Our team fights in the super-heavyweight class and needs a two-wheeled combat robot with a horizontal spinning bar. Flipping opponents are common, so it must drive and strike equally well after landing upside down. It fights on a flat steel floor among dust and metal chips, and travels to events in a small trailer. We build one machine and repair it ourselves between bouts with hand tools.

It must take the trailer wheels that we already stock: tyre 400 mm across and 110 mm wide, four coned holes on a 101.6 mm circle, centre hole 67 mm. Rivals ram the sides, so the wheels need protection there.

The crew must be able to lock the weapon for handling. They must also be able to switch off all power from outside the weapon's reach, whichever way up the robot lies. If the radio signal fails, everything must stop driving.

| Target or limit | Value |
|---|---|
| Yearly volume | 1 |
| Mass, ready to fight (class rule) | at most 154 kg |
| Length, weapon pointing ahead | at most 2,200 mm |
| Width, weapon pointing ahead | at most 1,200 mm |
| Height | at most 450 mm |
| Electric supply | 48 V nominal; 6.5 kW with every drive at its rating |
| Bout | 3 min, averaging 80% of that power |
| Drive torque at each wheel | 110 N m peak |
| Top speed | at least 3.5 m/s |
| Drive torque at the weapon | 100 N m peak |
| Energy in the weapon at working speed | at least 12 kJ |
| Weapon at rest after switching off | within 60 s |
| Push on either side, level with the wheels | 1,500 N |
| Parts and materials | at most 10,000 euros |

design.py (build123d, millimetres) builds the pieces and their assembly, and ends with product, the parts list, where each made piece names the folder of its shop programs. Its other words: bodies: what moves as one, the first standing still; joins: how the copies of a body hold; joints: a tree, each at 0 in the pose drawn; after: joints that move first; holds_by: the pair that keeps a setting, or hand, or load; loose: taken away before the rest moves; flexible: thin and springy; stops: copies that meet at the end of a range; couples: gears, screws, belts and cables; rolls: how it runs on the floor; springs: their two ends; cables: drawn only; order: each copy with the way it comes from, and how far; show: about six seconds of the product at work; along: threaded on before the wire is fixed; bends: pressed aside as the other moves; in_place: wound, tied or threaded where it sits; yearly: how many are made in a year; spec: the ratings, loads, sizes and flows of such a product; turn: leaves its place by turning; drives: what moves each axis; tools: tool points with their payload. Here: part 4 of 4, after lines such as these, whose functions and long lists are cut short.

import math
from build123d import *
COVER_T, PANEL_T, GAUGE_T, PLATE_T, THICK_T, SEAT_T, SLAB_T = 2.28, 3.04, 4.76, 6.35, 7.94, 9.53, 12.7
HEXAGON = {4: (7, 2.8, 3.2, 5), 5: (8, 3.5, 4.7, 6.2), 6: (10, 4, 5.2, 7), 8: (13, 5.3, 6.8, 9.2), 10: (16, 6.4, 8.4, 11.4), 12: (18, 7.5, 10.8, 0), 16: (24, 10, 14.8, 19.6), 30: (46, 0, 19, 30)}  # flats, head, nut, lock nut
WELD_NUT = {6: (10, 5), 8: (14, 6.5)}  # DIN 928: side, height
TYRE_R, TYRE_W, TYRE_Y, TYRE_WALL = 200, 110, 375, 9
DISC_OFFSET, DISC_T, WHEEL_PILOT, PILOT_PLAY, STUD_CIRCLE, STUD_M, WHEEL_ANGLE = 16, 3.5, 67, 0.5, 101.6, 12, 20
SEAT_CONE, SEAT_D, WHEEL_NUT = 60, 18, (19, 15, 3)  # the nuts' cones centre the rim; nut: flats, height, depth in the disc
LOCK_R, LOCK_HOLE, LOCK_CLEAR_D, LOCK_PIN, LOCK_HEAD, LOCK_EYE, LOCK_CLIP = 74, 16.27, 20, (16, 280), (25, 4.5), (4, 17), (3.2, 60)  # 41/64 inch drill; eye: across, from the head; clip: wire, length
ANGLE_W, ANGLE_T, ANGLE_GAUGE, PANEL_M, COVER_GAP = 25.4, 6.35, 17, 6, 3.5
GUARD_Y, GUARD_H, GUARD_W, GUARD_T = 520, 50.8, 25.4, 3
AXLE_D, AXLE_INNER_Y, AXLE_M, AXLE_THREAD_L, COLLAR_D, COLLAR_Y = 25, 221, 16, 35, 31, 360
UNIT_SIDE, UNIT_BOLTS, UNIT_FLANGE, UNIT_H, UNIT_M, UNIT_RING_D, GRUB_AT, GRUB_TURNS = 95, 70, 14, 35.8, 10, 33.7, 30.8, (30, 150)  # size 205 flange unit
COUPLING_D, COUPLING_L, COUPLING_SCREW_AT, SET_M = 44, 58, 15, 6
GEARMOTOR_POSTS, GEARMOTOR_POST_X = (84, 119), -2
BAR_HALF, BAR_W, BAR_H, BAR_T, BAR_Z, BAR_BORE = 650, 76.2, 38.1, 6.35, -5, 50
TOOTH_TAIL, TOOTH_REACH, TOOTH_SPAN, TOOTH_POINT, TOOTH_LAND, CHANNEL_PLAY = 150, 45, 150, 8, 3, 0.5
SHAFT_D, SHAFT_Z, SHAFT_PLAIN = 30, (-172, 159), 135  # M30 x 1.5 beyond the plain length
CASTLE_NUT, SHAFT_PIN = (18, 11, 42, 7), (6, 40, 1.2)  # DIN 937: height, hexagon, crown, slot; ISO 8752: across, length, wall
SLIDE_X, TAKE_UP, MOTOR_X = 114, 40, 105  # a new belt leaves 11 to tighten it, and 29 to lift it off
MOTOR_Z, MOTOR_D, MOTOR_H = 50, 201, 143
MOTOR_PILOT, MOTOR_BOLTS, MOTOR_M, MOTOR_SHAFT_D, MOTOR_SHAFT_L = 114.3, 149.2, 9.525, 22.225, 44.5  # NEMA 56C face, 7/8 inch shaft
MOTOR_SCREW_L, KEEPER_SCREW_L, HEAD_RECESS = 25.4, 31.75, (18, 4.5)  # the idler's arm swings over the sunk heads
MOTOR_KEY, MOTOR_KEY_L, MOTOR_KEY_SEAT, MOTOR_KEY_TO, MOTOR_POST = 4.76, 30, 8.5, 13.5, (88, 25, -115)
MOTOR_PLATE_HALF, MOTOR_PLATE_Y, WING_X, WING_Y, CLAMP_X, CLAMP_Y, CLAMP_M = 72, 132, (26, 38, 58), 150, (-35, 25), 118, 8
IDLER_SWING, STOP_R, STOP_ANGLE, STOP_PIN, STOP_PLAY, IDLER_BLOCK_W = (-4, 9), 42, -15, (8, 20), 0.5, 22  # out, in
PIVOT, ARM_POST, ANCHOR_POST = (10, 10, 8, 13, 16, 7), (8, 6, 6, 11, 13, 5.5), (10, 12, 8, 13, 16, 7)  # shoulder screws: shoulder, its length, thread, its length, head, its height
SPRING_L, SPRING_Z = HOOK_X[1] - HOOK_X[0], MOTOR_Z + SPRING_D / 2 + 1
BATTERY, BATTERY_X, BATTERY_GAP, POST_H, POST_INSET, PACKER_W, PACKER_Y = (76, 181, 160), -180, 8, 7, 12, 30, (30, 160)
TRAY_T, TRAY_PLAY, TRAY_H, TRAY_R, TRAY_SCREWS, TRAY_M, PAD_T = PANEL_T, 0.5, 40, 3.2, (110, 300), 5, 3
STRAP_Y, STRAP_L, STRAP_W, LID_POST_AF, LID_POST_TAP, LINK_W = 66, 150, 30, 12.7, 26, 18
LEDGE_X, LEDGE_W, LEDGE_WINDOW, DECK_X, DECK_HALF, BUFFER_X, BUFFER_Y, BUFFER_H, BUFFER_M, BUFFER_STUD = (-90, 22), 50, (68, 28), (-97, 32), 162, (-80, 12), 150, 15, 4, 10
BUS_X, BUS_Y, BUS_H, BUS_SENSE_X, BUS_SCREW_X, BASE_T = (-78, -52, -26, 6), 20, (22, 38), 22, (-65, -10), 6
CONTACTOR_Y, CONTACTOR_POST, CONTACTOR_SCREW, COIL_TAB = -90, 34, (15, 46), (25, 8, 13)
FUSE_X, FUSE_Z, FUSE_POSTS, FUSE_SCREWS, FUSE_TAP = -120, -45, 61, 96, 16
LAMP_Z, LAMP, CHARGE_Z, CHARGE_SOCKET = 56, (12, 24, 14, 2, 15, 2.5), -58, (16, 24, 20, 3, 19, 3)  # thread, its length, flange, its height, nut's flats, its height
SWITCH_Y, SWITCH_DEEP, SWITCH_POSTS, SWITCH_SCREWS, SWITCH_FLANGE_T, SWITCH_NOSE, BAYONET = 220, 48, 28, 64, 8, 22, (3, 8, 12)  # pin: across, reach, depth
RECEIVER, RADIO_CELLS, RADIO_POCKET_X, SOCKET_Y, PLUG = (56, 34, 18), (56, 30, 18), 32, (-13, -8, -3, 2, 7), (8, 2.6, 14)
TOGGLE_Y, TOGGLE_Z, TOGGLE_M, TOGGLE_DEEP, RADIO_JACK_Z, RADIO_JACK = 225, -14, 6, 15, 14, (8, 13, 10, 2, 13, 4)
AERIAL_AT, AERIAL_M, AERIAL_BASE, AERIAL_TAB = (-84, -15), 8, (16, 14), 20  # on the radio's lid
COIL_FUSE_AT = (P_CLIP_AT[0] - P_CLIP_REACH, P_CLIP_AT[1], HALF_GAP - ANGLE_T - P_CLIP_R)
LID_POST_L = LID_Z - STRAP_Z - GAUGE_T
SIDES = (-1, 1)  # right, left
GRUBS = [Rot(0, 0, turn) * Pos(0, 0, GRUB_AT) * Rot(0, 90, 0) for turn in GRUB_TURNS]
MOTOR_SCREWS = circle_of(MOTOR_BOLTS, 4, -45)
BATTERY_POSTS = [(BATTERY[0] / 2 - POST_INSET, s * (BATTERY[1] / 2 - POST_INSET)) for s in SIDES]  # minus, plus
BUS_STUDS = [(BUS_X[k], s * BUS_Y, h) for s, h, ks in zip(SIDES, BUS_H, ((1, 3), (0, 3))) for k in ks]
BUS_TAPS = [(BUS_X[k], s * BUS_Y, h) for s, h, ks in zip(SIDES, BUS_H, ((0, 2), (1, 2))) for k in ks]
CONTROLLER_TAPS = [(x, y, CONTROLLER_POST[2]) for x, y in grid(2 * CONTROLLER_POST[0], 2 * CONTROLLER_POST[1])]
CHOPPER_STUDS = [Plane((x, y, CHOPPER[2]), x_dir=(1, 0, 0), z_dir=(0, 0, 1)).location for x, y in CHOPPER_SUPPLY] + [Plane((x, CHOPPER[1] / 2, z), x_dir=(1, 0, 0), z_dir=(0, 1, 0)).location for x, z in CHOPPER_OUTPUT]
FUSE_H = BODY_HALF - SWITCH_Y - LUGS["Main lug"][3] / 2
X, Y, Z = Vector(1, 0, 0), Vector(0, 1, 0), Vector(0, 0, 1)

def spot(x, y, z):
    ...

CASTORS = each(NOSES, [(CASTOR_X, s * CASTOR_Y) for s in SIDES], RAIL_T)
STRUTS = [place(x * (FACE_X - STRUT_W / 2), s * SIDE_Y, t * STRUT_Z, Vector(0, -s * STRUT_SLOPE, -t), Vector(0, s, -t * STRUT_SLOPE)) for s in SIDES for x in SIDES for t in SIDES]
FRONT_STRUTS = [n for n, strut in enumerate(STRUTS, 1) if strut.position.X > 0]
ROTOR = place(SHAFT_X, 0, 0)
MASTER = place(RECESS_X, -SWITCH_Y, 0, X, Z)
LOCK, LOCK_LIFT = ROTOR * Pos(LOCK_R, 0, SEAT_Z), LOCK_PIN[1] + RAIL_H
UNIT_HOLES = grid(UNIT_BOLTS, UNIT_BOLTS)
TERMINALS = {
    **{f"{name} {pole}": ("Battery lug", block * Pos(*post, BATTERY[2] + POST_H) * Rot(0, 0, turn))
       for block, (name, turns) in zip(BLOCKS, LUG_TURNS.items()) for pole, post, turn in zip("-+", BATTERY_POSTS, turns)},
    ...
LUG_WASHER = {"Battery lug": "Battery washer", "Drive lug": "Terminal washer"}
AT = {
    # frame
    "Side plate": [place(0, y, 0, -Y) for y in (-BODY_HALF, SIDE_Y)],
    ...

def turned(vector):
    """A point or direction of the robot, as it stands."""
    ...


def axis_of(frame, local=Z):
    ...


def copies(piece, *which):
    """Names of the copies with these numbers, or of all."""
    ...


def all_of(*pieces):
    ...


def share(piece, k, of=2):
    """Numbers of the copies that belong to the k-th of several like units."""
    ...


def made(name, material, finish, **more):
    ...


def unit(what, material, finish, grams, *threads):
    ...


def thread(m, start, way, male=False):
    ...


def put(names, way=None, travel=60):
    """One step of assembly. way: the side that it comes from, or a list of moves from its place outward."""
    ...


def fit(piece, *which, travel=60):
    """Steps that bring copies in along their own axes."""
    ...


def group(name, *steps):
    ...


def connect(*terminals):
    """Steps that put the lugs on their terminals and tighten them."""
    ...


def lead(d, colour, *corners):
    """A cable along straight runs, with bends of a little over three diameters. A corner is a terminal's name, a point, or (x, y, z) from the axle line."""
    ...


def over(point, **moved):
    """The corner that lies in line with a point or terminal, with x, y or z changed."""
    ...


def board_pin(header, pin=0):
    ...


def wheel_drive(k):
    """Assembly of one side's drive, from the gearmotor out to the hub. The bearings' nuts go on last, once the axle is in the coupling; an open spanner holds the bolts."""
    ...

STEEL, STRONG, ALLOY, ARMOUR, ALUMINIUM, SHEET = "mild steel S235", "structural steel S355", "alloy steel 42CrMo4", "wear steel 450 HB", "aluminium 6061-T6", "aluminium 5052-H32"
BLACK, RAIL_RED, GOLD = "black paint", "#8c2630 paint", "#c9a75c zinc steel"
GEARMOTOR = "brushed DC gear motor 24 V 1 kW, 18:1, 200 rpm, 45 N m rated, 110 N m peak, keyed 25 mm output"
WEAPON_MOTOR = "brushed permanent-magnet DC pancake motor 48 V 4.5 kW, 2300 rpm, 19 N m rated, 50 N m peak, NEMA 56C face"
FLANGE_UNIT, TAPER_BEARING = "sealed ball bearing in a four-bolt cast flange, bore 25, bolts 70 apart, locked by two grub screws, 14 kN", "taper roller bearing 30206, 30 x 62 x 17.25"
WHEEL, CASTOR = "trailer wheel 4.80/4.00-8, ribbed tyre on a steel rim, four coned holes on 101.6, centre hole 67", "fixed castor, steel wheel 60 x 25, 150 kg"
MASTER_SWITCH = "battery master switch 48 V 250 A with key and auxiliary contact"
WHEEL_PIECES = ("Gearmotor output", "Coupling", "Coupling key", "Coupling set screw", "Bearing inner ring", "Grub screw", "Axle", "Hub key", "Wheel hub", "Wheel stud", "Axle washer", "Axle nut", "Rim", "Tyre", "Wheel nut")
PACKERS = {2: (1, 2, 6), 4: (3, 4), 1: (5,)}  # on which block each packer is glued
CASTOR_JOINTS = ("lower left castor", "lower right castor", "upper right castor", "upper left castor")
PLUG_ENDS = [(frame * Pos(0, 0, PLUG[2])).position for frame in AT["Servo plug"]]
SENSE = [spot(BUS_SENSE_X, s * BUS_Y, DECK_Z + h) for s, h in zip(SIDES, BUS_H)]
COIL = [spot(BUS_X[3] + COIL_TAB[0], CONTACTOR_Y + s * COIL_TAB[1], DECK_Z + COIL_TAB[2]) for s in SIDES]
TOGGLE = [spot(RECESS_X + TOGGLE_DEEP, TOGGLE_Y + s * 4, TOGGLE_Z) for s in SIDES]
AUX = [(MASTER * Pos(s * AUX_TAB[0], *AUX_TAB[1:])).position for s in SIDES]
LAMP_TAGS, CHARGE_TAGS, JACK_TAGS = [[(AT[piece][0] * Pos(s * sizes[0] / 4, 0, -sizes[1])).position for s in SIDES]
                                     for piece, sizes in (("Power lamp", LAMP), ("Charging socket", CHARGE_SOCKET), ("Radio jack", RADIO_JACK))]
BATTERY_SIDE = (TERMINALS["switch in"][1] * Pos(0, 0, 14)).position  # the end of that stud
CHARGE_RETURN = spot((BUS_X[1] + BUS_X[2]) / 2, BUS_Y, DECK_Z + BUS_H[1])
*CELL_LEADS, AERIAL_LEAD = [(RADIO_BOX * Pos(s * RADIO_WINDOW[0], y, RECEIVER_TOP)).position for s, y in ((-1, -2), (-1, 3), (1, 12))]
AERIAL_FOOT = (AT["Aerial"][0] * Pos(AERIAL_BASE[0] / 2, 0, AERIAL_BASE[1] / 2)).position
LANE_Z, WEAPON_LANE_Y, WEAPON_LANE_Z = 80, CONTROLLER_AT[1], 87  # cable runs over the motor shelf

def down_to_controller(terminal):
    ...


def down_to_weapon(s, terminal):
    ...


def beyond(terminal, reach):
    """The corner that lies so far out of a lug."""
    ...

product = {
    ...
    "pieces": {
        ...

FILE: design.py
        **made("Battery pad", "rubber", "black rubber"),
        **made("Battery packer", "rubber", "black rubber"),
        **made("Battery strap", ARMOUR, BLACK),
        **made("Lid post", ALUMINIUM, "aluminium", threads=[thread(PANEL_M, Z * z, Z * s * LID_POST_TAP) for s, z in zip(SIDES, (LID_POST_L, 0))]),
        **made("Switch bracket", SHEET, "aluminium"),
        **made("Radio bracket", SHEET, "aluminium"),
        **made("Contactor link", "copper", "copper"),
        **made("Deck", SHEET, "aluminium"),
        **made("Radio switch board", "FR4", "green plastic"),
        **made("Radio box", "PETG", "grey plastic"),
        **made("Radio lid", "PC", "clear"),
        **made("Foam pad", "foam", "dark grey foam"),
        **made("Foam liner", "foam", "dark grey foam"),
        "Castor fork": unit(CASTOR, "steel", "zinc steel", 150),
        "Castor wheel": unit(CASTOR, "steel", "bright steel", 400),
        "Gearmotor": unit(GEARMOTOR, "aluminium and steel", "dark grey paint", 5300, *[thread(UNIT_M, (x, y, 0), Z * -18) for x, y in UNIT_HOLES],
                          *[thread(6, (GEARMOTOR_POST_X, 0, -z), X * -11) for z in GEARMOTOR_POSTS]),
        "Gearmotor output": unit(GEARMOTOR, "steel", "bright steel", 250),
        "Bearing housing": unit(FLANGE_UNIT, "cast iron", BLACK, 745),
        "Bearing inner ring": unit(FLANGE_UNIT, "bearing steel 100Cr6", "bright steel", 100, *[thread(SET_M, (grub * Pos(0, 0, AXLE_D / 2)).position, axis_of(grub) * (UNIT_RING_D - AXLE_D) / 2) for grub in GRUBS]),
        "Rim": unit(WHEEL, "steel", "#e4e2e6 paint", 2100),
        "Tyre": unit(WHEEL, "rubber", "black rubber", 2600),
        "Bearing cup": unit(TAPER_BEARING, "bearing steel 100Cr6", "ground steel", 76),
        "Bearing cone": unit(TAPER_BEARING, "bearing steel 100Cr6", "ground steel", 154),
        "Seal": unit("rotary shaft seal 40 x 62 x 7, type A, nbr", "rubber", "black rubber", 27),
        "Wheel nut": unit("open wheel nut M12, 60 degree cone, 19 across flats, 15 high", "steel", GOLD, 20, thread(STUD_M, Z * -WHEEL_NUT[2], Z * WHEEL_NUT[1])),
        "Shaft nut": unit("nylon-insert lock nut DIN 985 M30x1.5, 30 high", "steel", GOLD, 210, thread(SHAFT_D, (0, 0, 0), Z * HEXAGON[SHAFT_D][3])),
        "Castle nut": unit("thin castle nut DIN 937 M30x1.5", "steel", GOLD, 115, thread(SHAFT_D, (0, 0, 0), Z * CASTLE_NUT[0])),
        "Shaft pin": unit("slotted spring pin 6 x 40, ISO 8752", "spring steel", "oiled spring steel", 5.3),
        "Cone shim": unit("precision shim ring 30 x 37 x 1, steel", "steel", "bright steel", 2.9),
        "Lock clip": {**unit("R-clip 3.2 mm, for 12 to 16 mm pin, DIN11024, zinc-plated", "spring steel", "zinc steel", 9), "flexible": True},
        "Weapon motor": unit(WEAPON_MOTOR, "aluminium and steel", "aluminium", 9000, *[thread(MOTOR_M, (x, y, 0), Z * -20) for x, y in MOTOR_SCREWS],
                             *[thread(8, (MOTOR_POST[0], s * MOTOR_POST[1], MOTOR_POST[2]), X * 14, True) for s in SIDES]),
        "Weapon motor rotor": unit(WEAPON_MOTOR, "steel", "bright steel", 440),
        "Belt": {**unit("cogged V-belt BX88, 17 x 11, inside length 2235", "rubber", "black rubber", 420), "flexible": True},
        "Idler inner ring": {"bought": "BEARING 6200"},
        "Idler outer ring": {"bought": "BEARING 6200"},
        "Circlip": {**unit("bore circlip DIN 472 30 x 1.2, groove 31.4 x 1.3", "spring steel", "blackened spring steel", 2), "flexible": True},
        **{name: unit(f"shoulder screw {d} x {length}, M{m}, 12.9", "alloy steel 12.9", "blackened steel", grams, thread(m, (0, 0, 0), Z * -tail, True))
           for name, (d, length, m, tail, *_), grams in (("Idler pivot", PIVOT, 20), ("Arm spring post", ARM_POST, 9), ("Plate spring post", ANCHOR_POST, 22))},
        "Idler washer": unit("shim ring 10 x 16 x 1, steel, DIN 988", "steel", "bright steel", 1),
        "Coupling key": unit("parallel key DIN6885 A 8 x 7 x 50, steel C45", "steel C45", "bright steel", 21),
        "Hub key": unit("parallel key DIN6885 A 8 x 7 x 32, steel C45", "steel C45", "bright steel", 13),
        "Motor key": unit("parallel key 3/16 inch square x 30", "steel C45", "bright steel", 5),
        "Lid spacer": unit("aluminium spacer 1/2 x 3/4 inch, bore 6.4", "aluminium", "aluminium", 5),
        **{name: unit(f"button head socket screw 3/8-16 UNC x {length / 25.4:g} inch", "alloy steel 10.9", "blackened steel", grams, thread(MOTOR_M, (0, 0, 0), Z * -length, True))
           for name, length, grams in (("Motor screw", MOTOR_SCREW_L, 17), ("Keeper screw", KEEPER_SCREW_L, 20))},
        **{name: unit(f"square weld nut DIN 928 M{m}", "steel", BLACK, grams, thread(m, (0, 0, 0), Z * WELD_NUT[m][1])) for name, m, grams in (("Front plate nut", PANEL_M, 3), ("Clamp nut", CLAMP_M, 7))},
        **{name: unit("spring lock washer M6, DIN 127 B, 6.1 x 11.8 x 1.6", "zinc steel", "zinc steel", 0.9) for name in LUG_WASHER.values()},
        "Rear panel washer": unit("large washer M6, ISO 7093, 6.4 x 18 x 1.6", "zinc steel", "zinc steel", 2.8),
        "Grommet": {**unit("rubber grommet for a 16 mm hole, bore 9.5, 4.8 mm panel", "rubber", "black rubber", 2), "flexible": True},
        "Fuse clip": {**unit("nylon P-clip 10 mm, 10 wide, M4, black", "PA6", "black plastic", 0.9), "flexible": True},
        "Coil fuse": unit("in-line fuse holder with a 5 x 20 fuse, 2 A 125 V DC", "PA6", "black plastic", 6),
        "Terminal boot": unit("insulating boot for a 25 mm2 ring terminal on an M6 post", "rubber", "black rubber", 5),
        "Battery": unit("high-rate pure-lead sealed battery 12 V 16 Ah, 7.5 milliohm, 680 A for 5 s, 127 A for 3 min, 181 x 76 x 167, M6 terminals", "ABS", "dark grey plastic", 6100,
                        *[thread(6, (x, y, BATTERY[2] + POST_H), Z * -12) for x, y in BATTERY_POSTS]),
        "Fuse": unit("ANL fuse 80 V 250 A in its holder, with M6 brass inserts", "PBT-GF30 V0", "black plastic", 170, *[thread(8, (s * FUSE_POSTS / 2, 0, FUSE_H), Z * 14, True) for s in SIDES],
                     *[thread(PANEL_M, (s * FUSE_SCREWS / 2, 0, 0), Z * FUSE_TAP) for s in SIDES]),
        "Master switch": unit(MASTER_SWITCH, "PBT-GF30 V0", "black plastic", 190, *[thread(8, (s * SWITCH_POSTS / 2, 0, SWITCH_DEEP), Z * 14, True) for s in SIDES]),
        "Master key": unit(MASTER_SWITCH, "PA6-GF30", "red plastic", 12),
        "Buffer": unit("rubber buffer mount 15 x 15 M4, two studs 10 mm", "steel and rubber", "black rubber", 8, *[thread(BUFFER_M, Z * z, Z * s * BUFFER_STUD, True) for s, z in zip(SIDES, (0, BUFFER_H))]),
        "Speed controller": unit("reversing radio-control speed controller 48 V 120 A with fan, output limit and failsafe", "aluminium", "#27407a plastic", 380, *[thread(6, tap, Z * -12) for tap in CONTROLLER_TAPS]),
        "Weapon controller": unit("one-way radio-control speed controller 48 V 300 A with soft start, motor and battery current limits, stall cut-back and failsafe", "aluminium", "black anodised aluminium", 900,
                                  *[thread(8, stud.position, axis_of(stud) * 14, True) for stud in CHOPPER_STUDS]),
        **{name: unit(what, "brass and plastic", finish, grams, {"male": male, "d": sizes[0], "pitch": 1, "from": [0, 0, 0], "to": [0, 0, -sizes[1] if male else sizes[5]]})
           for what, sizes, parts in (("panel indicator lamp 12 mm, LED, 48 V DC, red", LAMP, (("Power lamp", "red plastic", 12), ("Lamp nut", "nickel", 2))),
                                      ("two-pole panel charging socket 16 mm, 60 V 10 A, sunk contacts, with a 10 A fuse in its lead", CHARGE_SOCKET, (("Charging socket", "nickel", 25), ("Socket nut", "nickel", 3))),
                                      ("DC barrel socket, panel 5.5 x 2.1, M8, 12 V 1 A", RADIO_JACK, (("Radio jack", "nickel", 4), ("Radio jack nut", "nickel", 2))))
           for (name, finish, grams), male in zip(parts, (True, False))},
        "Distribution block": unit("two-pole distribution block 48 V 400 A", "PBT-GF30 V0", "black plastic", 380, *[thread(8, stud, Z * 14, True) for stud in BUS_STUDS], *[thread(6, tap, Z * -12) for tap in BUS_TAPS]),
        "Contactor": unit("continuous-duty DC contactor 200 A, coil 48 V 8 W", "PBT-GF30 V0", "grey plastic", 400, *[thread(8, (0, s * CONTACTOR_POST, BUS_H[0]), Z * 14, True) for s in SIDES]),
        "Receiver": unit("PCM radio-control receiver 4.8 V with failsafe", "ABS", "black plastic", 40),
        "Radio battery": unit("NiCd receiver battery 4.8 V 0.6 Ah", "PVC", "yellow plastic", 80),
        "Servo plug": unit("keyed three-pin servo plug", "PA6", "black plastic", 1),
        "Radio toggle": unit("miniature on-off toggle switch 3 A with a threaded bush", "brass and plastic", "chrome", 4, {**thread(TOGGLE_M, (0, 0, 0), Z * 9, True), "pitch": 0.75}),
        "Aerial": unit("flexible base-loaded stub aerial, M8 stud", "steel and rubber", "black rubber", 20, thread(AERIAL_M, (0, 0, 0), Z * -14, True)),
        "Main lug": unit("bare ring terminal 25 mm2, M8", "copper, tinned", "tin", 6.6),
        "Battery lug": unit("bare ring terminal 25 mm2, M6", "copper, tinned", "tin", 7),
        "Drive lug": unit("bare ring terminal 16 mm2, M6", "copper, tinned", "tin", 4.7),
        **{name: {"bought": size, "finish": GOLD} for name, size in {"Tooth bolt": "ISO4017 M16x60", "Tooth nut": "ISO4032 M16", "Wheel stud": "ISO4017 M12x30",
                                                                     "Axle nut": "ISO7040 M16", "Shelf bolt": "ISO4017 M8x25"}.items()},
        # Every screw in a tapped hole or weld nut has a nylon locking patch.
        "Guard screw": {"bought": "ISO7380 M8x12", "finish": "blackened steel"},
        **{name: {"bought": size} for size, names in {
            "ISO4762 M4x16": ["Deck bolt"], "ISO4762 M6x12": ["Battery screw", "Terminal screw"], "ISO4762 M8x20": ["Pulley screw"], "ISO4762 M8x30": ["Clamp screw"],
            "ISO4762 M10x20": ["Idler screw"], "ISO4762 M10x30": ["Hub screw"], "ISO7380 M10x20": ["Gearmotor screw"], "ISO4017 M10x35": ["Bearing bolt"],
            "ISO7380 M4x8": ["Radio box screw", "Fuse clip screw"], "ISO7380 M5x16": ["Tray screw"], "ISO7380 M6x10": ["Cover screw"], "ISO7380 M6x16": ["Front plate screw", "Bracket screw"],
            "ISO7380 M6x20": ["Fuse screw", "Switch screw", "Rear panel screw"], "ISO7380 M6x25": ["Lid screw"], "ISO7380 M6x30": ["Lid bolt"], "ISO7380 M6x40": ["Strut screw"],
            "ISO7380 M8x20": ["Castor bolt"], "ISO10642 M6x12": ["Floor screw"], "ROD M6x200": ["Tie rod"], "ISO7045 M3x6": ["Board screw"], "TAPPING 2.9x9.5": ["Radio lid screw"], "ISO2338 8x20": ["Stop pin"],
            "ISO4026 M6x5": ["Grub screw"], "ISO4026 M6x8": ["Coupling set screw"], "ISO4026 M6x10": ["Pulley set screw"], "ISO4026 M8x60": ["Jack screw"], "ISO7040 M10": ["Bearing nut"],
            "ISO10511 M4": ["Deck nut", "Buffer nut", "Floor nut"], "ISO7040 M5": ["Tray nut"], "ISO7040 M6": ["Tie rod nut", "Switch nut", "Bracket nut", "Strut nut"],
            "ISO7040 M8": ["Shelf nut", "Castor nut", "Link nut", "Terminal nut", "Aerial nut"], "ISO7089 M8": ["Clamp washer", "Shelf shim"], "ISO7089 M16": ["Tooth washer"],
            "ISO4035 M6x0.75": ["Toggle nut"], "STANDOFF M3x10": ["Standoff"]}.items() for name in names},
    },
    "bodies": {
        "frame": ["Side plate-1"],
        **{f"{side} wheel": [name for piece in WHEEL_PIECES for name in copies(piece, *share(piece, k))] for k, side in ((1, "right"), (2, "left"))},
        "bar": all_of("Bar", "Tooth", "Tooth bolt", "Tooth washer", "Tooth nut", "Upper hub", "Lower hub", "Hub screw", "Bar pulley", "Pulley screw", "Bearing cup", "Seal"),
        "weapon motor": all_of("Weapon motor rotor", "Motor key", "Motor pulley", "Pulley set screw"),
        "idler arm": all_of("Idler arm", "Idler spacer", "Idler inner ring", "Idler screw", "Arm spring post"),
        "idler": all_of("Idler roller", "Idler outer ring", "Circlip"),
        "master key": ["Master key-1"],
        "lock pin": ["Lock pin-1"],
        "lock clip": ["Lock clip-1"],
        **{name: [f"Castor wheel-{k}"] for k, name in enumerate(CASTOR_JOINTS, 1)},
    },
    "joins": [
        # MIG welds
        *[[member, plate, "weld"] for member in all_of("Rear cross member", "Middle cross member", "Front cross member") for plate in copies("Side plate")],
        *[[f"Drive bracket-{k + n}", f"Side plate-{k}", "weld"] for k in (1, 2) for n in (0, 2)],
        *[[f"Deck ledge-{k}", f"Drive bracket-{k}", "weld"] for k in (1, 2)],
        *[[f"{rail}-{k}", f"{other}-{k}", "weld"] for k in (1, 2) for rail in ("Left rail", "Right rail") for other in ("Rear cross member", "Front cross member", "Nose")],
        *[[f"{rail}-2", "Middle cross member-1", "weld"] for rail in ("Left rail", "Right rail")],
        *[[f"Nose seat-{k}", f"Nose-{k}", "weld"] for k in (1, 2)],
        *[[f"Guard strut-{n}", f"Side plate-{k}", "weld"] for k in (1, 2) for n in share("Guard strut", k)],
        *[[f"Strut sleeve-{k}", f"Guard strut-{n}", "weld"] for k, n in enumerate(FRONT_STRUTS, 1)],
        *[[f"Guard strut-{n}", f"Guard pad-{k}", "weld"] for k in (1, 2, 3, 4) for n in share("Guard strut", k, 4)],
        *[[block, "Motor shelf-1", "weld"] for block in all_of("Jack block", "Idler block", "Clamp nut", "Front plate nut")],
        ["Idler spacer-1", "Idler arm-1", "weld"],
        # fits
        *[[grommet, "Motor shelf-1", "snap"] for grommet in copies("Grommet")],
        *[[f"{piece}-{k}", hub, "press"] for k, hub in ((1, "Lower hub-1"), (2, "Upper hub-1")) for piece in ("Bearing cup", "Seal")],
        ["Idler outer ring-1", "Idler roller-1", "press"], ["Circlip-1", "Idler roller-1", "snap"], ["Fuse clip-1", "Coil fuse-1", "clamp"],
        ["Stop pin-1", "Idler block-1", "press"], ["Shaft pin-1", "Weapon shaft-1", "press"],
        *[[boot, screw, "press"] for boot, screw in zip(copies("Terminal boot"), copies("Battery screw"))],
        *[[f"Battery packer-{n}", f"Battery-{k}", "glue"] for k, packers in PACKERS.items() for n in packers],
        *[[standoff, "Deck-1", "press"] for standoff in copies("Standoff")],
        *[[plug, socket, "press"] for plug, socket in zip(copies("Servo plug"), len(SOCKET_Y) * ["Receiver-1"] + all_of("Speed controller", "Weapon controller"))],  # their contacts grip them
    ],
    "joints": [
        *[{"name": f"{side} wheel", "type": "hinge", "on": "frame", "moves": f"{side} wheel", "at": turned(spot(0, s * TYRE_Y, 0)), "axis": turned(Y)} for s, side in zip(SIDES, ("right", "left"))],
        {"name": "bar", "type": "hinge", "on": "frame", "moves": "bar", "at": turned(ROTOR.position), "axis": [0, 0, 1]},
        {"name": "weapon motor", "type": "hinge", "on": "frame", "moves": "weapon motor", "at": turned(spot(MOTOR_X, 0, MOTOR_Z)), "axis": [0, 0, 1]},
        # From the pose as drawn the idler takes up 9.5 mm of belt, and still keeps 190 N in it: enough for the peak torque.
        {"name": "idler arm", "type": "hinge", "on": "frame", "moves": "idler arm", "at": turned(AT["Idler arm"][0].position), "axis": [0, 0, 1], "range": list(IDLER_SWING), "holds_by": "load"},
        {"name": "idler", "type": "hinge", "on": "idler arm", "moves": "idler", "at": turned(AT["Idler roller"][0].position), "axis": [0, 0, 1]},
        {"name": "master key", "type": "hinge", "on": "frame", "moves": "master key", "at": turned(MASTER.position), "axis": turned(X), "range": [0, 90], "holds_by": ["Master switch-1", "Master key-1"]},
        *[{"name": name, "type": "hinge", "on": "frame", "moves": name, "at": turned(frame.position), "axis": turned(Y)} for name, frame in zip(CASTOR_JOINTS, AT["Castor wheel"])],
        {"name": "lock pin", "type": "slide", "on": "frame", "moves": "lock pin", "at": turned(LOCK.position), "axis": [0, 0, 1], "range": [0, LOCK_LIFT], "loose": True, "after": {"lock clip": LOCK_CLIP[1]}},
        {"name": "lock clip", "type": "slide", "on": "frame", "moves": "lock clip", "at": turned(AT["Lock clip"][0].position), "axis": turned(axis_of(LOCK, Y)), "range": [0, LOCK_CLIP[1]], "loose": True},
    ],
    "stops": [{"joint": "idler arm", "at": angle, "between": ["Idler arm-1", "Stop pin-1"]} for angle in IDLER_SWING],
    "couples": [{"follows": "weapon motor", "drive": "bar", "between": ["Motor pulley-1", "Bar pulley-1"], "belt": "Belt-1"},
                {"follows": "idler", "drive": "bar", "between": ["Idler roller-1", "Bar pulley-1"], "belt": "Belt-1", "crossed": True}],
    "drives": [
        *[{"joint": f"{side} wheel", "by": [f"Gearmotor-{k}", f"Gearmotor output-{k}"], "rated": 45, "peak": 110, "speed": 1200} for k, side in ((1, "right"), (2, "left"))],
        # 2.08:1 gives 1,100 rpm at 48 V. The air takes 33 to 41 N m at 1,000 rpm (16 kJ), where the bar settles as the batteries sag.
        # The controller sets the peak torque; the belt slips only when the bar is stopped dead. Switched off, the bar coasts to rest in 40 s.
        {"joint": "bar", "by": ["Weapon motor-1", "Weapon motor rotor-1"], "rated": 39, "peak": 100, "speed": 6600},
    ],
    "tools": [{"on": "Tooth-4", "at": turned((ROTOR * Pos(BAR_HALF + TOOTH_REACH, 0, BAR_Z + BAR_T)).position), "payload_kg": 0}],
    "rolls": {"along": turned(X), "wheels": [["right wheel", "Tyre-1"], ["left wheel", "Tyre-2"], [CASTOR_JOINTS[0], "Castor wheel-1"], [CASTOR_JOINTS[1], "Castor wheel-2"]]},
    "springs": [{"copy": "Idler spring-1", "from": ["idler arm", turned(AT["Idler spring"][0].position)], "to": ["frame", turned((AT["Idler spring"][0] * Pos(0, 0, SPRING_L)).position)]}],
    "bends": [["Belt-1", "Idler roller-1"], ["Lock clip-1", "Lock pin-1"]],
    # 48 V rail: four 12 V 16 Ah high-rate blocks in series by three slack jumpers, through the 250 A fuse and the master switch to the distribution block (25 mm2).
    #   A bout averages 115 A, 5.8 Ah of the 6.3 Ah that the blocks give in 3 minutes. All controllers at their limits draw 270 A, at which the rail keeps 40 V.
    #   Each gearmotor: its speed controller, limited to 24 V and 110 A at the motor; two 16 mm2 leads in and two out. The controller feeds its own fan and brakes by shorting the motor.
    #   Weapon motor, 105 A running: the weapon controller, limited to 270 A at the motor and 150 A from the rail; it cuts back to 100 A after 2 s of stall. Two 25 mm2 leads in and two out.
    #   The contactor lies in the controller's supply. It closes before the controller starts, and breaks 150 A at most.
    #   Contactor coil, 0.17 A: from the block through its 2 A fuse, the master switch's auxiliary contact and the radio switch board, which has the coil's diode (0.34 mm2).
    #   So the key drops the contactor too, and the coasting bar cannot keep the rail alive. The lamp beside the key is lit while the rail is live.
    #   Charging socket, 10 A: on the batteries' side of the master switch, with its own fuse (1.5 mm2).
    # 4.8 V rail: the receiver's own battery, 0.1 A, through the toggle switch to the receiver; it is charged by the jack beside the toggle.
    #   Four servo leads go to the three controllers and the radio switch board. Without a signal all motors stop and the contactor opens. There are no encoders or sensors.
    # Cable ties, the lugs' sleeves, the boots of all terminals but the batteries', and the three plugs on the board are not drawn
    "cables": [
        *[lead(9, "black", a, beyond(a, 45.3), b) for a, b in (("front right -", "rear right +"), ("rear left -", "front left +"))],
        lead(9, "black", "rear right -", beyond("rear right -", 31), over(beyond("rear right -", 31), x=-150), over(beyond("rear left +", 31), x=-150), beyond("rear left +", 31), "rear left +"),
        lead(9, "red", "front right +", beyond("front right +", 19), (-135, -120, 84), over("fuse in", z=84), "fuse in"),
        lead(9, "red", "fuse out", over("switch in", z=FUSE_Z - FUSE_POSTS / 2), "switch in"),
        lead(9, "red", "switch out", over("switch out", z=92), (BUS_X[1], -SWITCH_Y, 92), over("bus + feed", y=-150), "bus + feed"),
        lead(9, "black", "front left -", beyond("front left -", 46), over("bus - feed", x=-155, y=100, z=127), over("bus - feed", x=-155), "bus - feed"),
        lead(9, "red", "contactor out", over("contactor out", y=-WEAPON_LANE_Y), *down_to_weapon(-1, "weapon controller in +"), over("weapon controller in +", x=243, y=-120),
             over("weapon controller in +", x=243), "weapon controller in +"),
        lead(9, "black", "bus - weapon", over("bus - weapon", y=100), (BUS_X[3], WEAPON_LANE_Y, 103), *down_to_weapon(1, "weapon controller in -"), "weapon controller in -"),
        lead(9, "red", "weapon controller out +", over("weapon controller out +", x=222), (222, over("weapon controller out +")[1], -90), beyond("weapon +", 23), "weapon +"),
        lead(9, "black", "weapon controller out -", over("weapon controller out -", x=208), over("weapon -", x=208, y=over("weapon controller out -")[1]), beyond("weapon -", 25), "weapon -"),
        lead(7.5, "red", "bus + right", over("bus + right", y=-120), over("right controller +", x=BUS_X[2], z=87), *down_to_controller("right controller +")),
        lead(7.5, "black", "bus - right", over("bus - right", y=-110), over("right controller -", x=BUS_X[2], z=90), *down_to_controller("right controller -")),
        lead(7.5, "red", "bus + left", over("bus + left", x=-132), over("left controller +", x=-132, z=88), *down_to_controller("left controller +")),
        lead(7.5, "black", "bus - left", over("bus - left", y=80), over("left controller -", x=BUS_X[1], z=87), *down_to_controller("left controller -")),
        *[lead(7.5, "yellow", f"{side} controller a", over(f"{side} controller a", x=20), over(f"{side} motor a", z=-70), f"{side} motor a") for side in ("right", "left")],
        *[lead(7.5, "blue", f"{side} controller b", over(f"{side} controller b", x=-5), over(f"{side} motor b", z=-88), f"{side} motor b") for side in ("right", "left")],
        lead(2, "red", SENSE[0], over(SENSE[0], z=COIL_FUSE_AT[2]), (COIL_FUSE_AT[0], -28, COIL_FUSE_AT[2]), (COIL_FUSE_AT[0], -140, COIL_FUSE_AT[2]), (20, -158, 119), (-135, -158, 119),
             over(AUX[1], x=-152, z=119), over(AUX[1], x=-152), AUX[1]),
        lead(2, "red", AUX[0], over(AUX[0], x=-144), over(AUX[0], x=-144, z=112), (-144, -150, 112), (-115, -40, 131), (-115, 61, 131), over(board_pin("supply"), y=61, z=112),
             over(board_pin("supply"), z=108), board_pin("supply")),
        lead(2, "red", AUX[1], over(AUX[1], x=-172), over(AUX[1], x=-172, z=LAMP_Z), over(AUX[1], x=-198, z=LAMP_Z), over(LAMP_TAGS[1], x=-198), LAMP_TAGS[1]),
        lead(2, "black", LAMP_TAGS[0], over(LAMP_TAGS[0], x=-198), (-198, -240, LAMP_Z), (-172, -240, LAMP_Z), (-172, -240, -48), (-198, -236, -48), CHARGE_TAGS[0]),
        lead(3, "red", CHARGE_TAGS[1], over(CHARGE_TAGS[1], x=-200), (-188, -203, CHARGE_Z), (-158, -203, CHARGE_Z), over(BATTERY_SIDE, x=-158), BATTERY_SIDE),
        lead(3, "black", CHARGE_TAGS[0], over(CHARGE_TAGS[0], x=-200), (-188, -240, CHARGE_Z), (-160, -240, CHARGE_Z), (-160, -240, 112), (-160, -150, 112), (-140, -40, 138),
             over(CHARGE_RETURN, x=-100, z=138), over(CHARGE_RETURN, z=138), CHARGE_RETURN),
        lead(2, "black", SENSE[1], over(SENSE[1], z=128), over(SENSE[1], y=45, z=128), (BUS_SENSE_X, 61, 108), over(board_pin("supply", 1), y=61, z=108), over(board_pin("supply", 1), z=108), board_pin("supply", 1)),
        *[lead(2, "white", COIL[k], over(COIL[k], x=42 - 4 * k), (42 - 4 * k, -60, 100), (42 - 4 * k, 70 - 4 * k, 100), (16, 70 - 4 * k, 108 + 3 * k), over(board_pin("coil", k), y=70 - 4 * k, z=108 + 3 * k),
               over(board_pin("coil", k), z=108 + 3 * k), board_pin("coil", k)) for k in (0, 1)],
        lead(2.5, "orange", PLUG_ENDS[0], over(PLUG_ENDS[0], z=-64), over(PLUG_ENDS[0], x=-70, y=190, z=-64), over(PLUG_ENDS[5], x=-70), PLUG_ENDS[5]),
        lead(2.5, "orange", PLUG_ENDS[1], over(PLUG_ENDS[1], z=-64), over(PLUG_ENDS[1], x=-80, z=-64), over(PLUG_ENDS[6], x=-35), PLUG_ENDS[6]),
        lead(2.5, "orange", PLUG_ENDS[2], over(PLUG_ENDS[2], z=116), over(board_pin("signal", 1), x=-80, z=116), over(board_pin("signal", 1), z=116), board_pin("signal", 1)),
        lead(2.5, "orange", PLUG_ENDS[3], over(PLUG_ENDS[3], z=-64), over(PLUG_ENDS[7], z=-64), PLUG_ENDS[7]),
        lead(1.6, "red", CELL_LEADS[0], over(CELL_LEADS[0], z=-45), over(TOGGLE[0], x=-203, z=-45), over(TOGGLE[0], x=-203), TOGGLE[0]),
        lead(1.6, "red", TOGGLE[1], over(TOGGLE[1], x=-150), over(PLUG_ENDS[4] + X * 2, z=-45), PLUG_ENDS[4] + X * 2),
        lead(1.6, "black", CELL_LEADS[1], over(CELL_LEADS[1], z=-58), over(PLUG_ENDS[4] - X * 2, z=-58), PLUG_ENDS[4] - X * 2),
        lead(1.6, "red", JACK_TAGS[1], over(JACK_TAGS[1], x=-208), over(TOGGLE[0], x=-208, z=-8), TOGGLE[0]),
        lead(1.6, "black", JACK_TAGS[0], over(JACK_TAGS[0], x=-195), (-195, TOGGLE_Y, -52), over(CELL_LEADS[1] + X * 3, y=TOGGLE_Y, z=-52), CELL_LEADS[1]),
        lead(2, "grey", AERIAL_LEAD, over(AERIAL_LEAD, z=over(AERIAL_FOOT)[2]), over(AERIAL_FOOT, x=-160, y=230), over(AERIAL_FOOT, x=-205), AERIAL_FOOT),
    ],
    "order": [
        # frame: welded in a jig, and painted before anything is bolted to it
        put("Side plate-1"), put("Drive bracket-1", Y), put("Drive bracket-3", -Y), put("Deck ledge-1", Z),
        put(all_of("Rear cross member", "Middle cross member", "Front cross member"), Y),
        group("left side", put("Side plate-2"), put("Drive bracket-2", -Y), put("Drive bracket-4", Y), put("Deck ledge-2", Z)),
        put("@left side", Y, 200),
        *fit("Left rail"), *fit("Right rail"), put(copies("Nose"), X), *fit("Nose seat"),
        *[group(f"strut {n}", put(f"Guard strut-{n}"), put(f"Strut sleeve-{k}", axis_of(STRUTS[n - 1], -X), 30)) for k, n in enumerate(FRONT_STRUTS, 1)],
        *[put(f"@strut {n}" if n in FRONT_STRUTS else f"Guard strut-{n}", Y * s) for k, s in enumerate(SIDES, 1) for n in share("Guard strut", k)], *fit("Guard pad"),
        *[put([f"Castor fork-{k}", f"Castor wheel-{k}"], axis_of(frame)) for k, frame in enumerate(CASTORS, 1)],
        *fit("Castor bolt", travel=30), *fit("Castor nut", travel=80),
        # wheel drives
        *wheel_drive(1), *wheel_drive(2),
        # floor with the radio, fuse and controllers
        group("radio lid", put("Radio lid-1"), *fit("Aerial"), *fit("Aerial nut")),
        group("floor", put("Floor-1"), put("Radio box-1", Z), *fit("Radio box screw"), *fit("Foam pad", 1), *fit("Foam liner"), put(["Receiver-1", "Radio battery-1"], Z), *fit("Foam pad", 2),
              put("@radio lid", Z), *fit("Radio lid screw"), *fit("Servo plug", 1, 2, 3, 4, 5), *fit("Buffer", *range(1, 9)), *fit("Floor nut")),
        put("@floor", [Z * 26, X * -480]), *fit("Floor screw", travel=30),
        put("Fuse-1", [Y * 100, Z * 300]), *fit("Fuse screw", travel=30), *connect("fuse in"),
        # The master switch is wired on the bench; the far ends of its leads are bolted on once it is in.
        group("master switch", put("Switch bracket-1"), put("Master switch-1", X), *fit("Switch screw"), *[put(f"Switch nut-{k}", [X * 11, Z * -s * 40]) for k, s in enumerate(SIDES, 1)],
              *connect("switch in", "switch out"), *fit("Power lamp"), *fit("Lamp nut"), *fit("Charging socket"), *fit("Socket nut")),
        group("radio switch", put("Radio bracket-1"), put("Radio toggle-1", X), *fit("Toggle nut"), *fit("Radio jack"), *fit("Radio jack nut")),
        put("@master switch", -X, 130), put("@radio switch", -X, 80), *fit("Bracket screw", travel=30), *fit("Bracket nut", travel=15), *connect("fuse out"),
        *[step for k, side in ((1, "right"), (2, "left")) for step in (
            group(f"{side} controller", put(f"Speed controller-{k}"), *connect(*[f"{side} controller {pole}" for pole in "ab+-"]), *fit("Servo plug", len(SOCKET_Y) + k, travel=30)),
            put(f"@{side} controller", [Z * (BUFFER_STUD + 0.2), X * 250]))],
        *fit("Buffer nut", *range(1, 9), travel=20),
        group("coil fuse", put("Coil fuse-1"), put("Fuse clip-1", Y)),
        put("@coil fuse", [Z * -5, X * -60, Z * 100]), *fit("Fuse clip screw", travel=30),
        # weapon motor on its shelf
        group("shelf", put("Motor shelf-1"), *fit("Jack block"), *fit("Idler block"), *fit("Clamp nut"), *fit("Front plate nut"), *fit("Grommet"), *fit("Stop pin"),
              *fit("Buffer", 13, 14, 15, 16), *fit("Buffer nut", 13, 14, 15, 16)),
        group("arm", put("Idler arm-1"), *fit("Idler spacer"), put("Idler spring-1", -Z), *fit("Arm spring post")),
        group("idler", put("Idler roller-1"), put(["Idler inner ring-1", "Idler outer ring-1"], Z), *fit("Circlip")),
        group("weapon controller", put("Weapon controller-1"), *connect(*[name for name in TERMINALS if name.startswith("weapon controller")])),
        group("weapon motor", put(["Weapon motor-1", "Weapon motor rotor-1"]), *connect("weapon +", "weapon -"), *fit("Motor key"), *fit("Motor pulley"), *fit("Pulley set screw", travel=110),
              *fit("Motor plate"), *fit("Belt keeper"), *fit("Motor screw"), *fit("Keeper screw"), put("@shelf", [Z * -(SLAB_T + 1), X * 250]), *fit("Clamp washer"), *fit("Clamp screw"),
              put("@weapon controller", -Z), *fit("Buffer nut", 17, 18, 19, 20), *fit("Servo plug", 8),
              *fit("Idler washer", 1), put("@arm", Z), *fit("Idler washer", 2), *fit("Idler pivot"), *fit("Plate spring post"), put("@idler", Z), *fit("Idler screw")),
        put("@weapon motor", X, 260), put(copies("Shelf shim"), X, 200), *fit("Shelf bolt", travel=30), *fit("Shelf nut", travel=20),
        # deck and batteries
        *fit("Buffer", 9, 10, 11, 12, travel=15),
        group("deck", put("Deck-1"), put(copies("Standoff"), -Z), put(["Distribution block-1", "Contactor-1"], Z), *fit("Deck bolt"), *fit("Deck nut"), *fit("Contactor link"), *fit("Link nut"),
              *fit("Radio switch board"), *fit("Board screw")),
        put("@deck", [Z * (BUFFER_STUD + 1), X * -100, Z * 150]), *fit("Buffer nut", 9, 10, 11, 12, travel=20),
        *connect(*[name for name in TERMINALS if name.startswith("bus")], "contactor out"),
        put("Battery tray-1", [Z * 16, X * -200]), *fit("Tray screw", travel=30), *fit("Tray nut"), put("Battery pad-1", [Z * (TRAY_H - 2), X * -200]),
        *[group(f"block {k}", put(f"Battery-{k}"), *[put(f"Battery packer-{n}", -X if n <= 4 else Y) for n in packers]) for k, packers in PACKERS.items()],
        *[put(block, [Z * (TRAY_H - 5), X * -200]) for block in ("@block 2", "@block 4", "@block 1", "Battery-3")],
        put(copies("Battery strap"), -X, 200), *fit("Tie rod", travel=230), *fit("Tie rod nut"), *fit("Lid post", travel=110),
        *connect(*[name for name, (lug, _) in TERMINALS.items() if lug == "Battery lug"]), *fit("Terminal boot", travel=20),
        # rotor
        group("rotor", put("Bar-1"), put("Upper hub-1", Z, 120), put("Lower hub-1", -Z, 90), *fit("Hub screw", travel=110), *fit("Tooth"), *fit("Tooth bolt", travel=70), *fit("Tooth washer"),
              *fit("Tooth nut", *share("Tooth nut", 1)), *fit("Tooth nut", *share("Tooth nut", 2)), *fit("Bar pulley"), *fit("Pulley screw"),
              put(["Bearing cup-1", "Bearing cone-1"], -Z), put("Cone spacer-1", Z, 220), *fit("Cone shim"), put(["Bearing cup-2", "Bearing cone-2"], Z),
              *[put(f"{piece}-{k}", Z * s) for piece in ("Seal", "Shaft spacer") for k, s in enumerate(SIDES, 1)]),
        put("@rotor", X, 900),

        {"put": ["Belt-1"], "in_place": "wound"},  # endless: it goes in round the bar pulley, and over the motor's with the jack screws slack
        group("shaft", put("Weapon shaft-1"), *fit("Castle nut"), *fit("Shaft pin")),
        put("@shaft", Z, 350), *fit("Shaft nut"), *fit("Lock pin", travel=LOCK_LIFT), put("Lock clip-1", axis_of(LOCK, Y)),
        # The belt is tensioned through the front plate, and the clamp screws are tightened again before the covers go on.
        put("Front plate-1", [X * 5, Y * 700]), *fit("Front plate screw", travel=20), *fit("Strut screw", travel=45), *fit("Strut nut", travel=20), *fit("Jack screw", travel=110),
        # panels, wheels and guards
        put("Rear panel-1", -X, 100), *fit("Rear panel washer"), *fit("Rear panel screw"),
        {**put("Master key-1", -X, 90), "turn": {"at": turned(MASTER.position), "axis": turned(X), "angle": 90}},
        put(all_of("Front cover", "Corner cover"), Z), *fit("Cover screw"), *fit("Lid spacer"), put("Lid-1", [X * -1, Z * 80]), *fit("Lid bolt"), *fit("Lid screw"),
        *[put([f"Rim-{k}", f"Tyre-{k}"], Y * s, 220) for k, s in enumerate(SIDES, 1)], *fit("Wheel nut"), *fit("Guard"), *fit("Guard screw"),
    ],
    "show": [
        {"move": {"lock clip": LOCK_CLIP[1]}, "seconds": 0.3}, {"move": {"lock pin": LOCK_LIFT}, "seconds": 0.4},
        {"move": {"bar": 360}, "seconds": 1.1},
        {"move": {"bar": 1620, "roll": 1300}, "seconds": 2.2, "steady": True},
        {"move": {"bar": 2880, "roll": 0}, "seconds": 2.2, "steady": True},
    ],
    "spec": {
        "grams": 150000,  # an estimate: the class allows 154 kg
        "size": [2 * GUARD_Y, None, 2 * TYRE_R], "volts": 48, "run_hours": 0.05,
        "watts": 6500,  # with all three motors at their rating; a bout averages 5,200
        "mates": [[hub, "PCD 101.6"] for hub in copies("Wheel hub")],
        "loads": [{"joint": "bar", "newton_metres": 100}, *[{"joint": f"{side} wheel", "newton_metres": 110} for side in ("right", "left")],
                  {"on": "Guard-1", "newtons": 1500, "way": turned(Y), "at": turned(spot(0, -GUARD_Y, 0))}],  # pushed by a robot of its class
    },
}
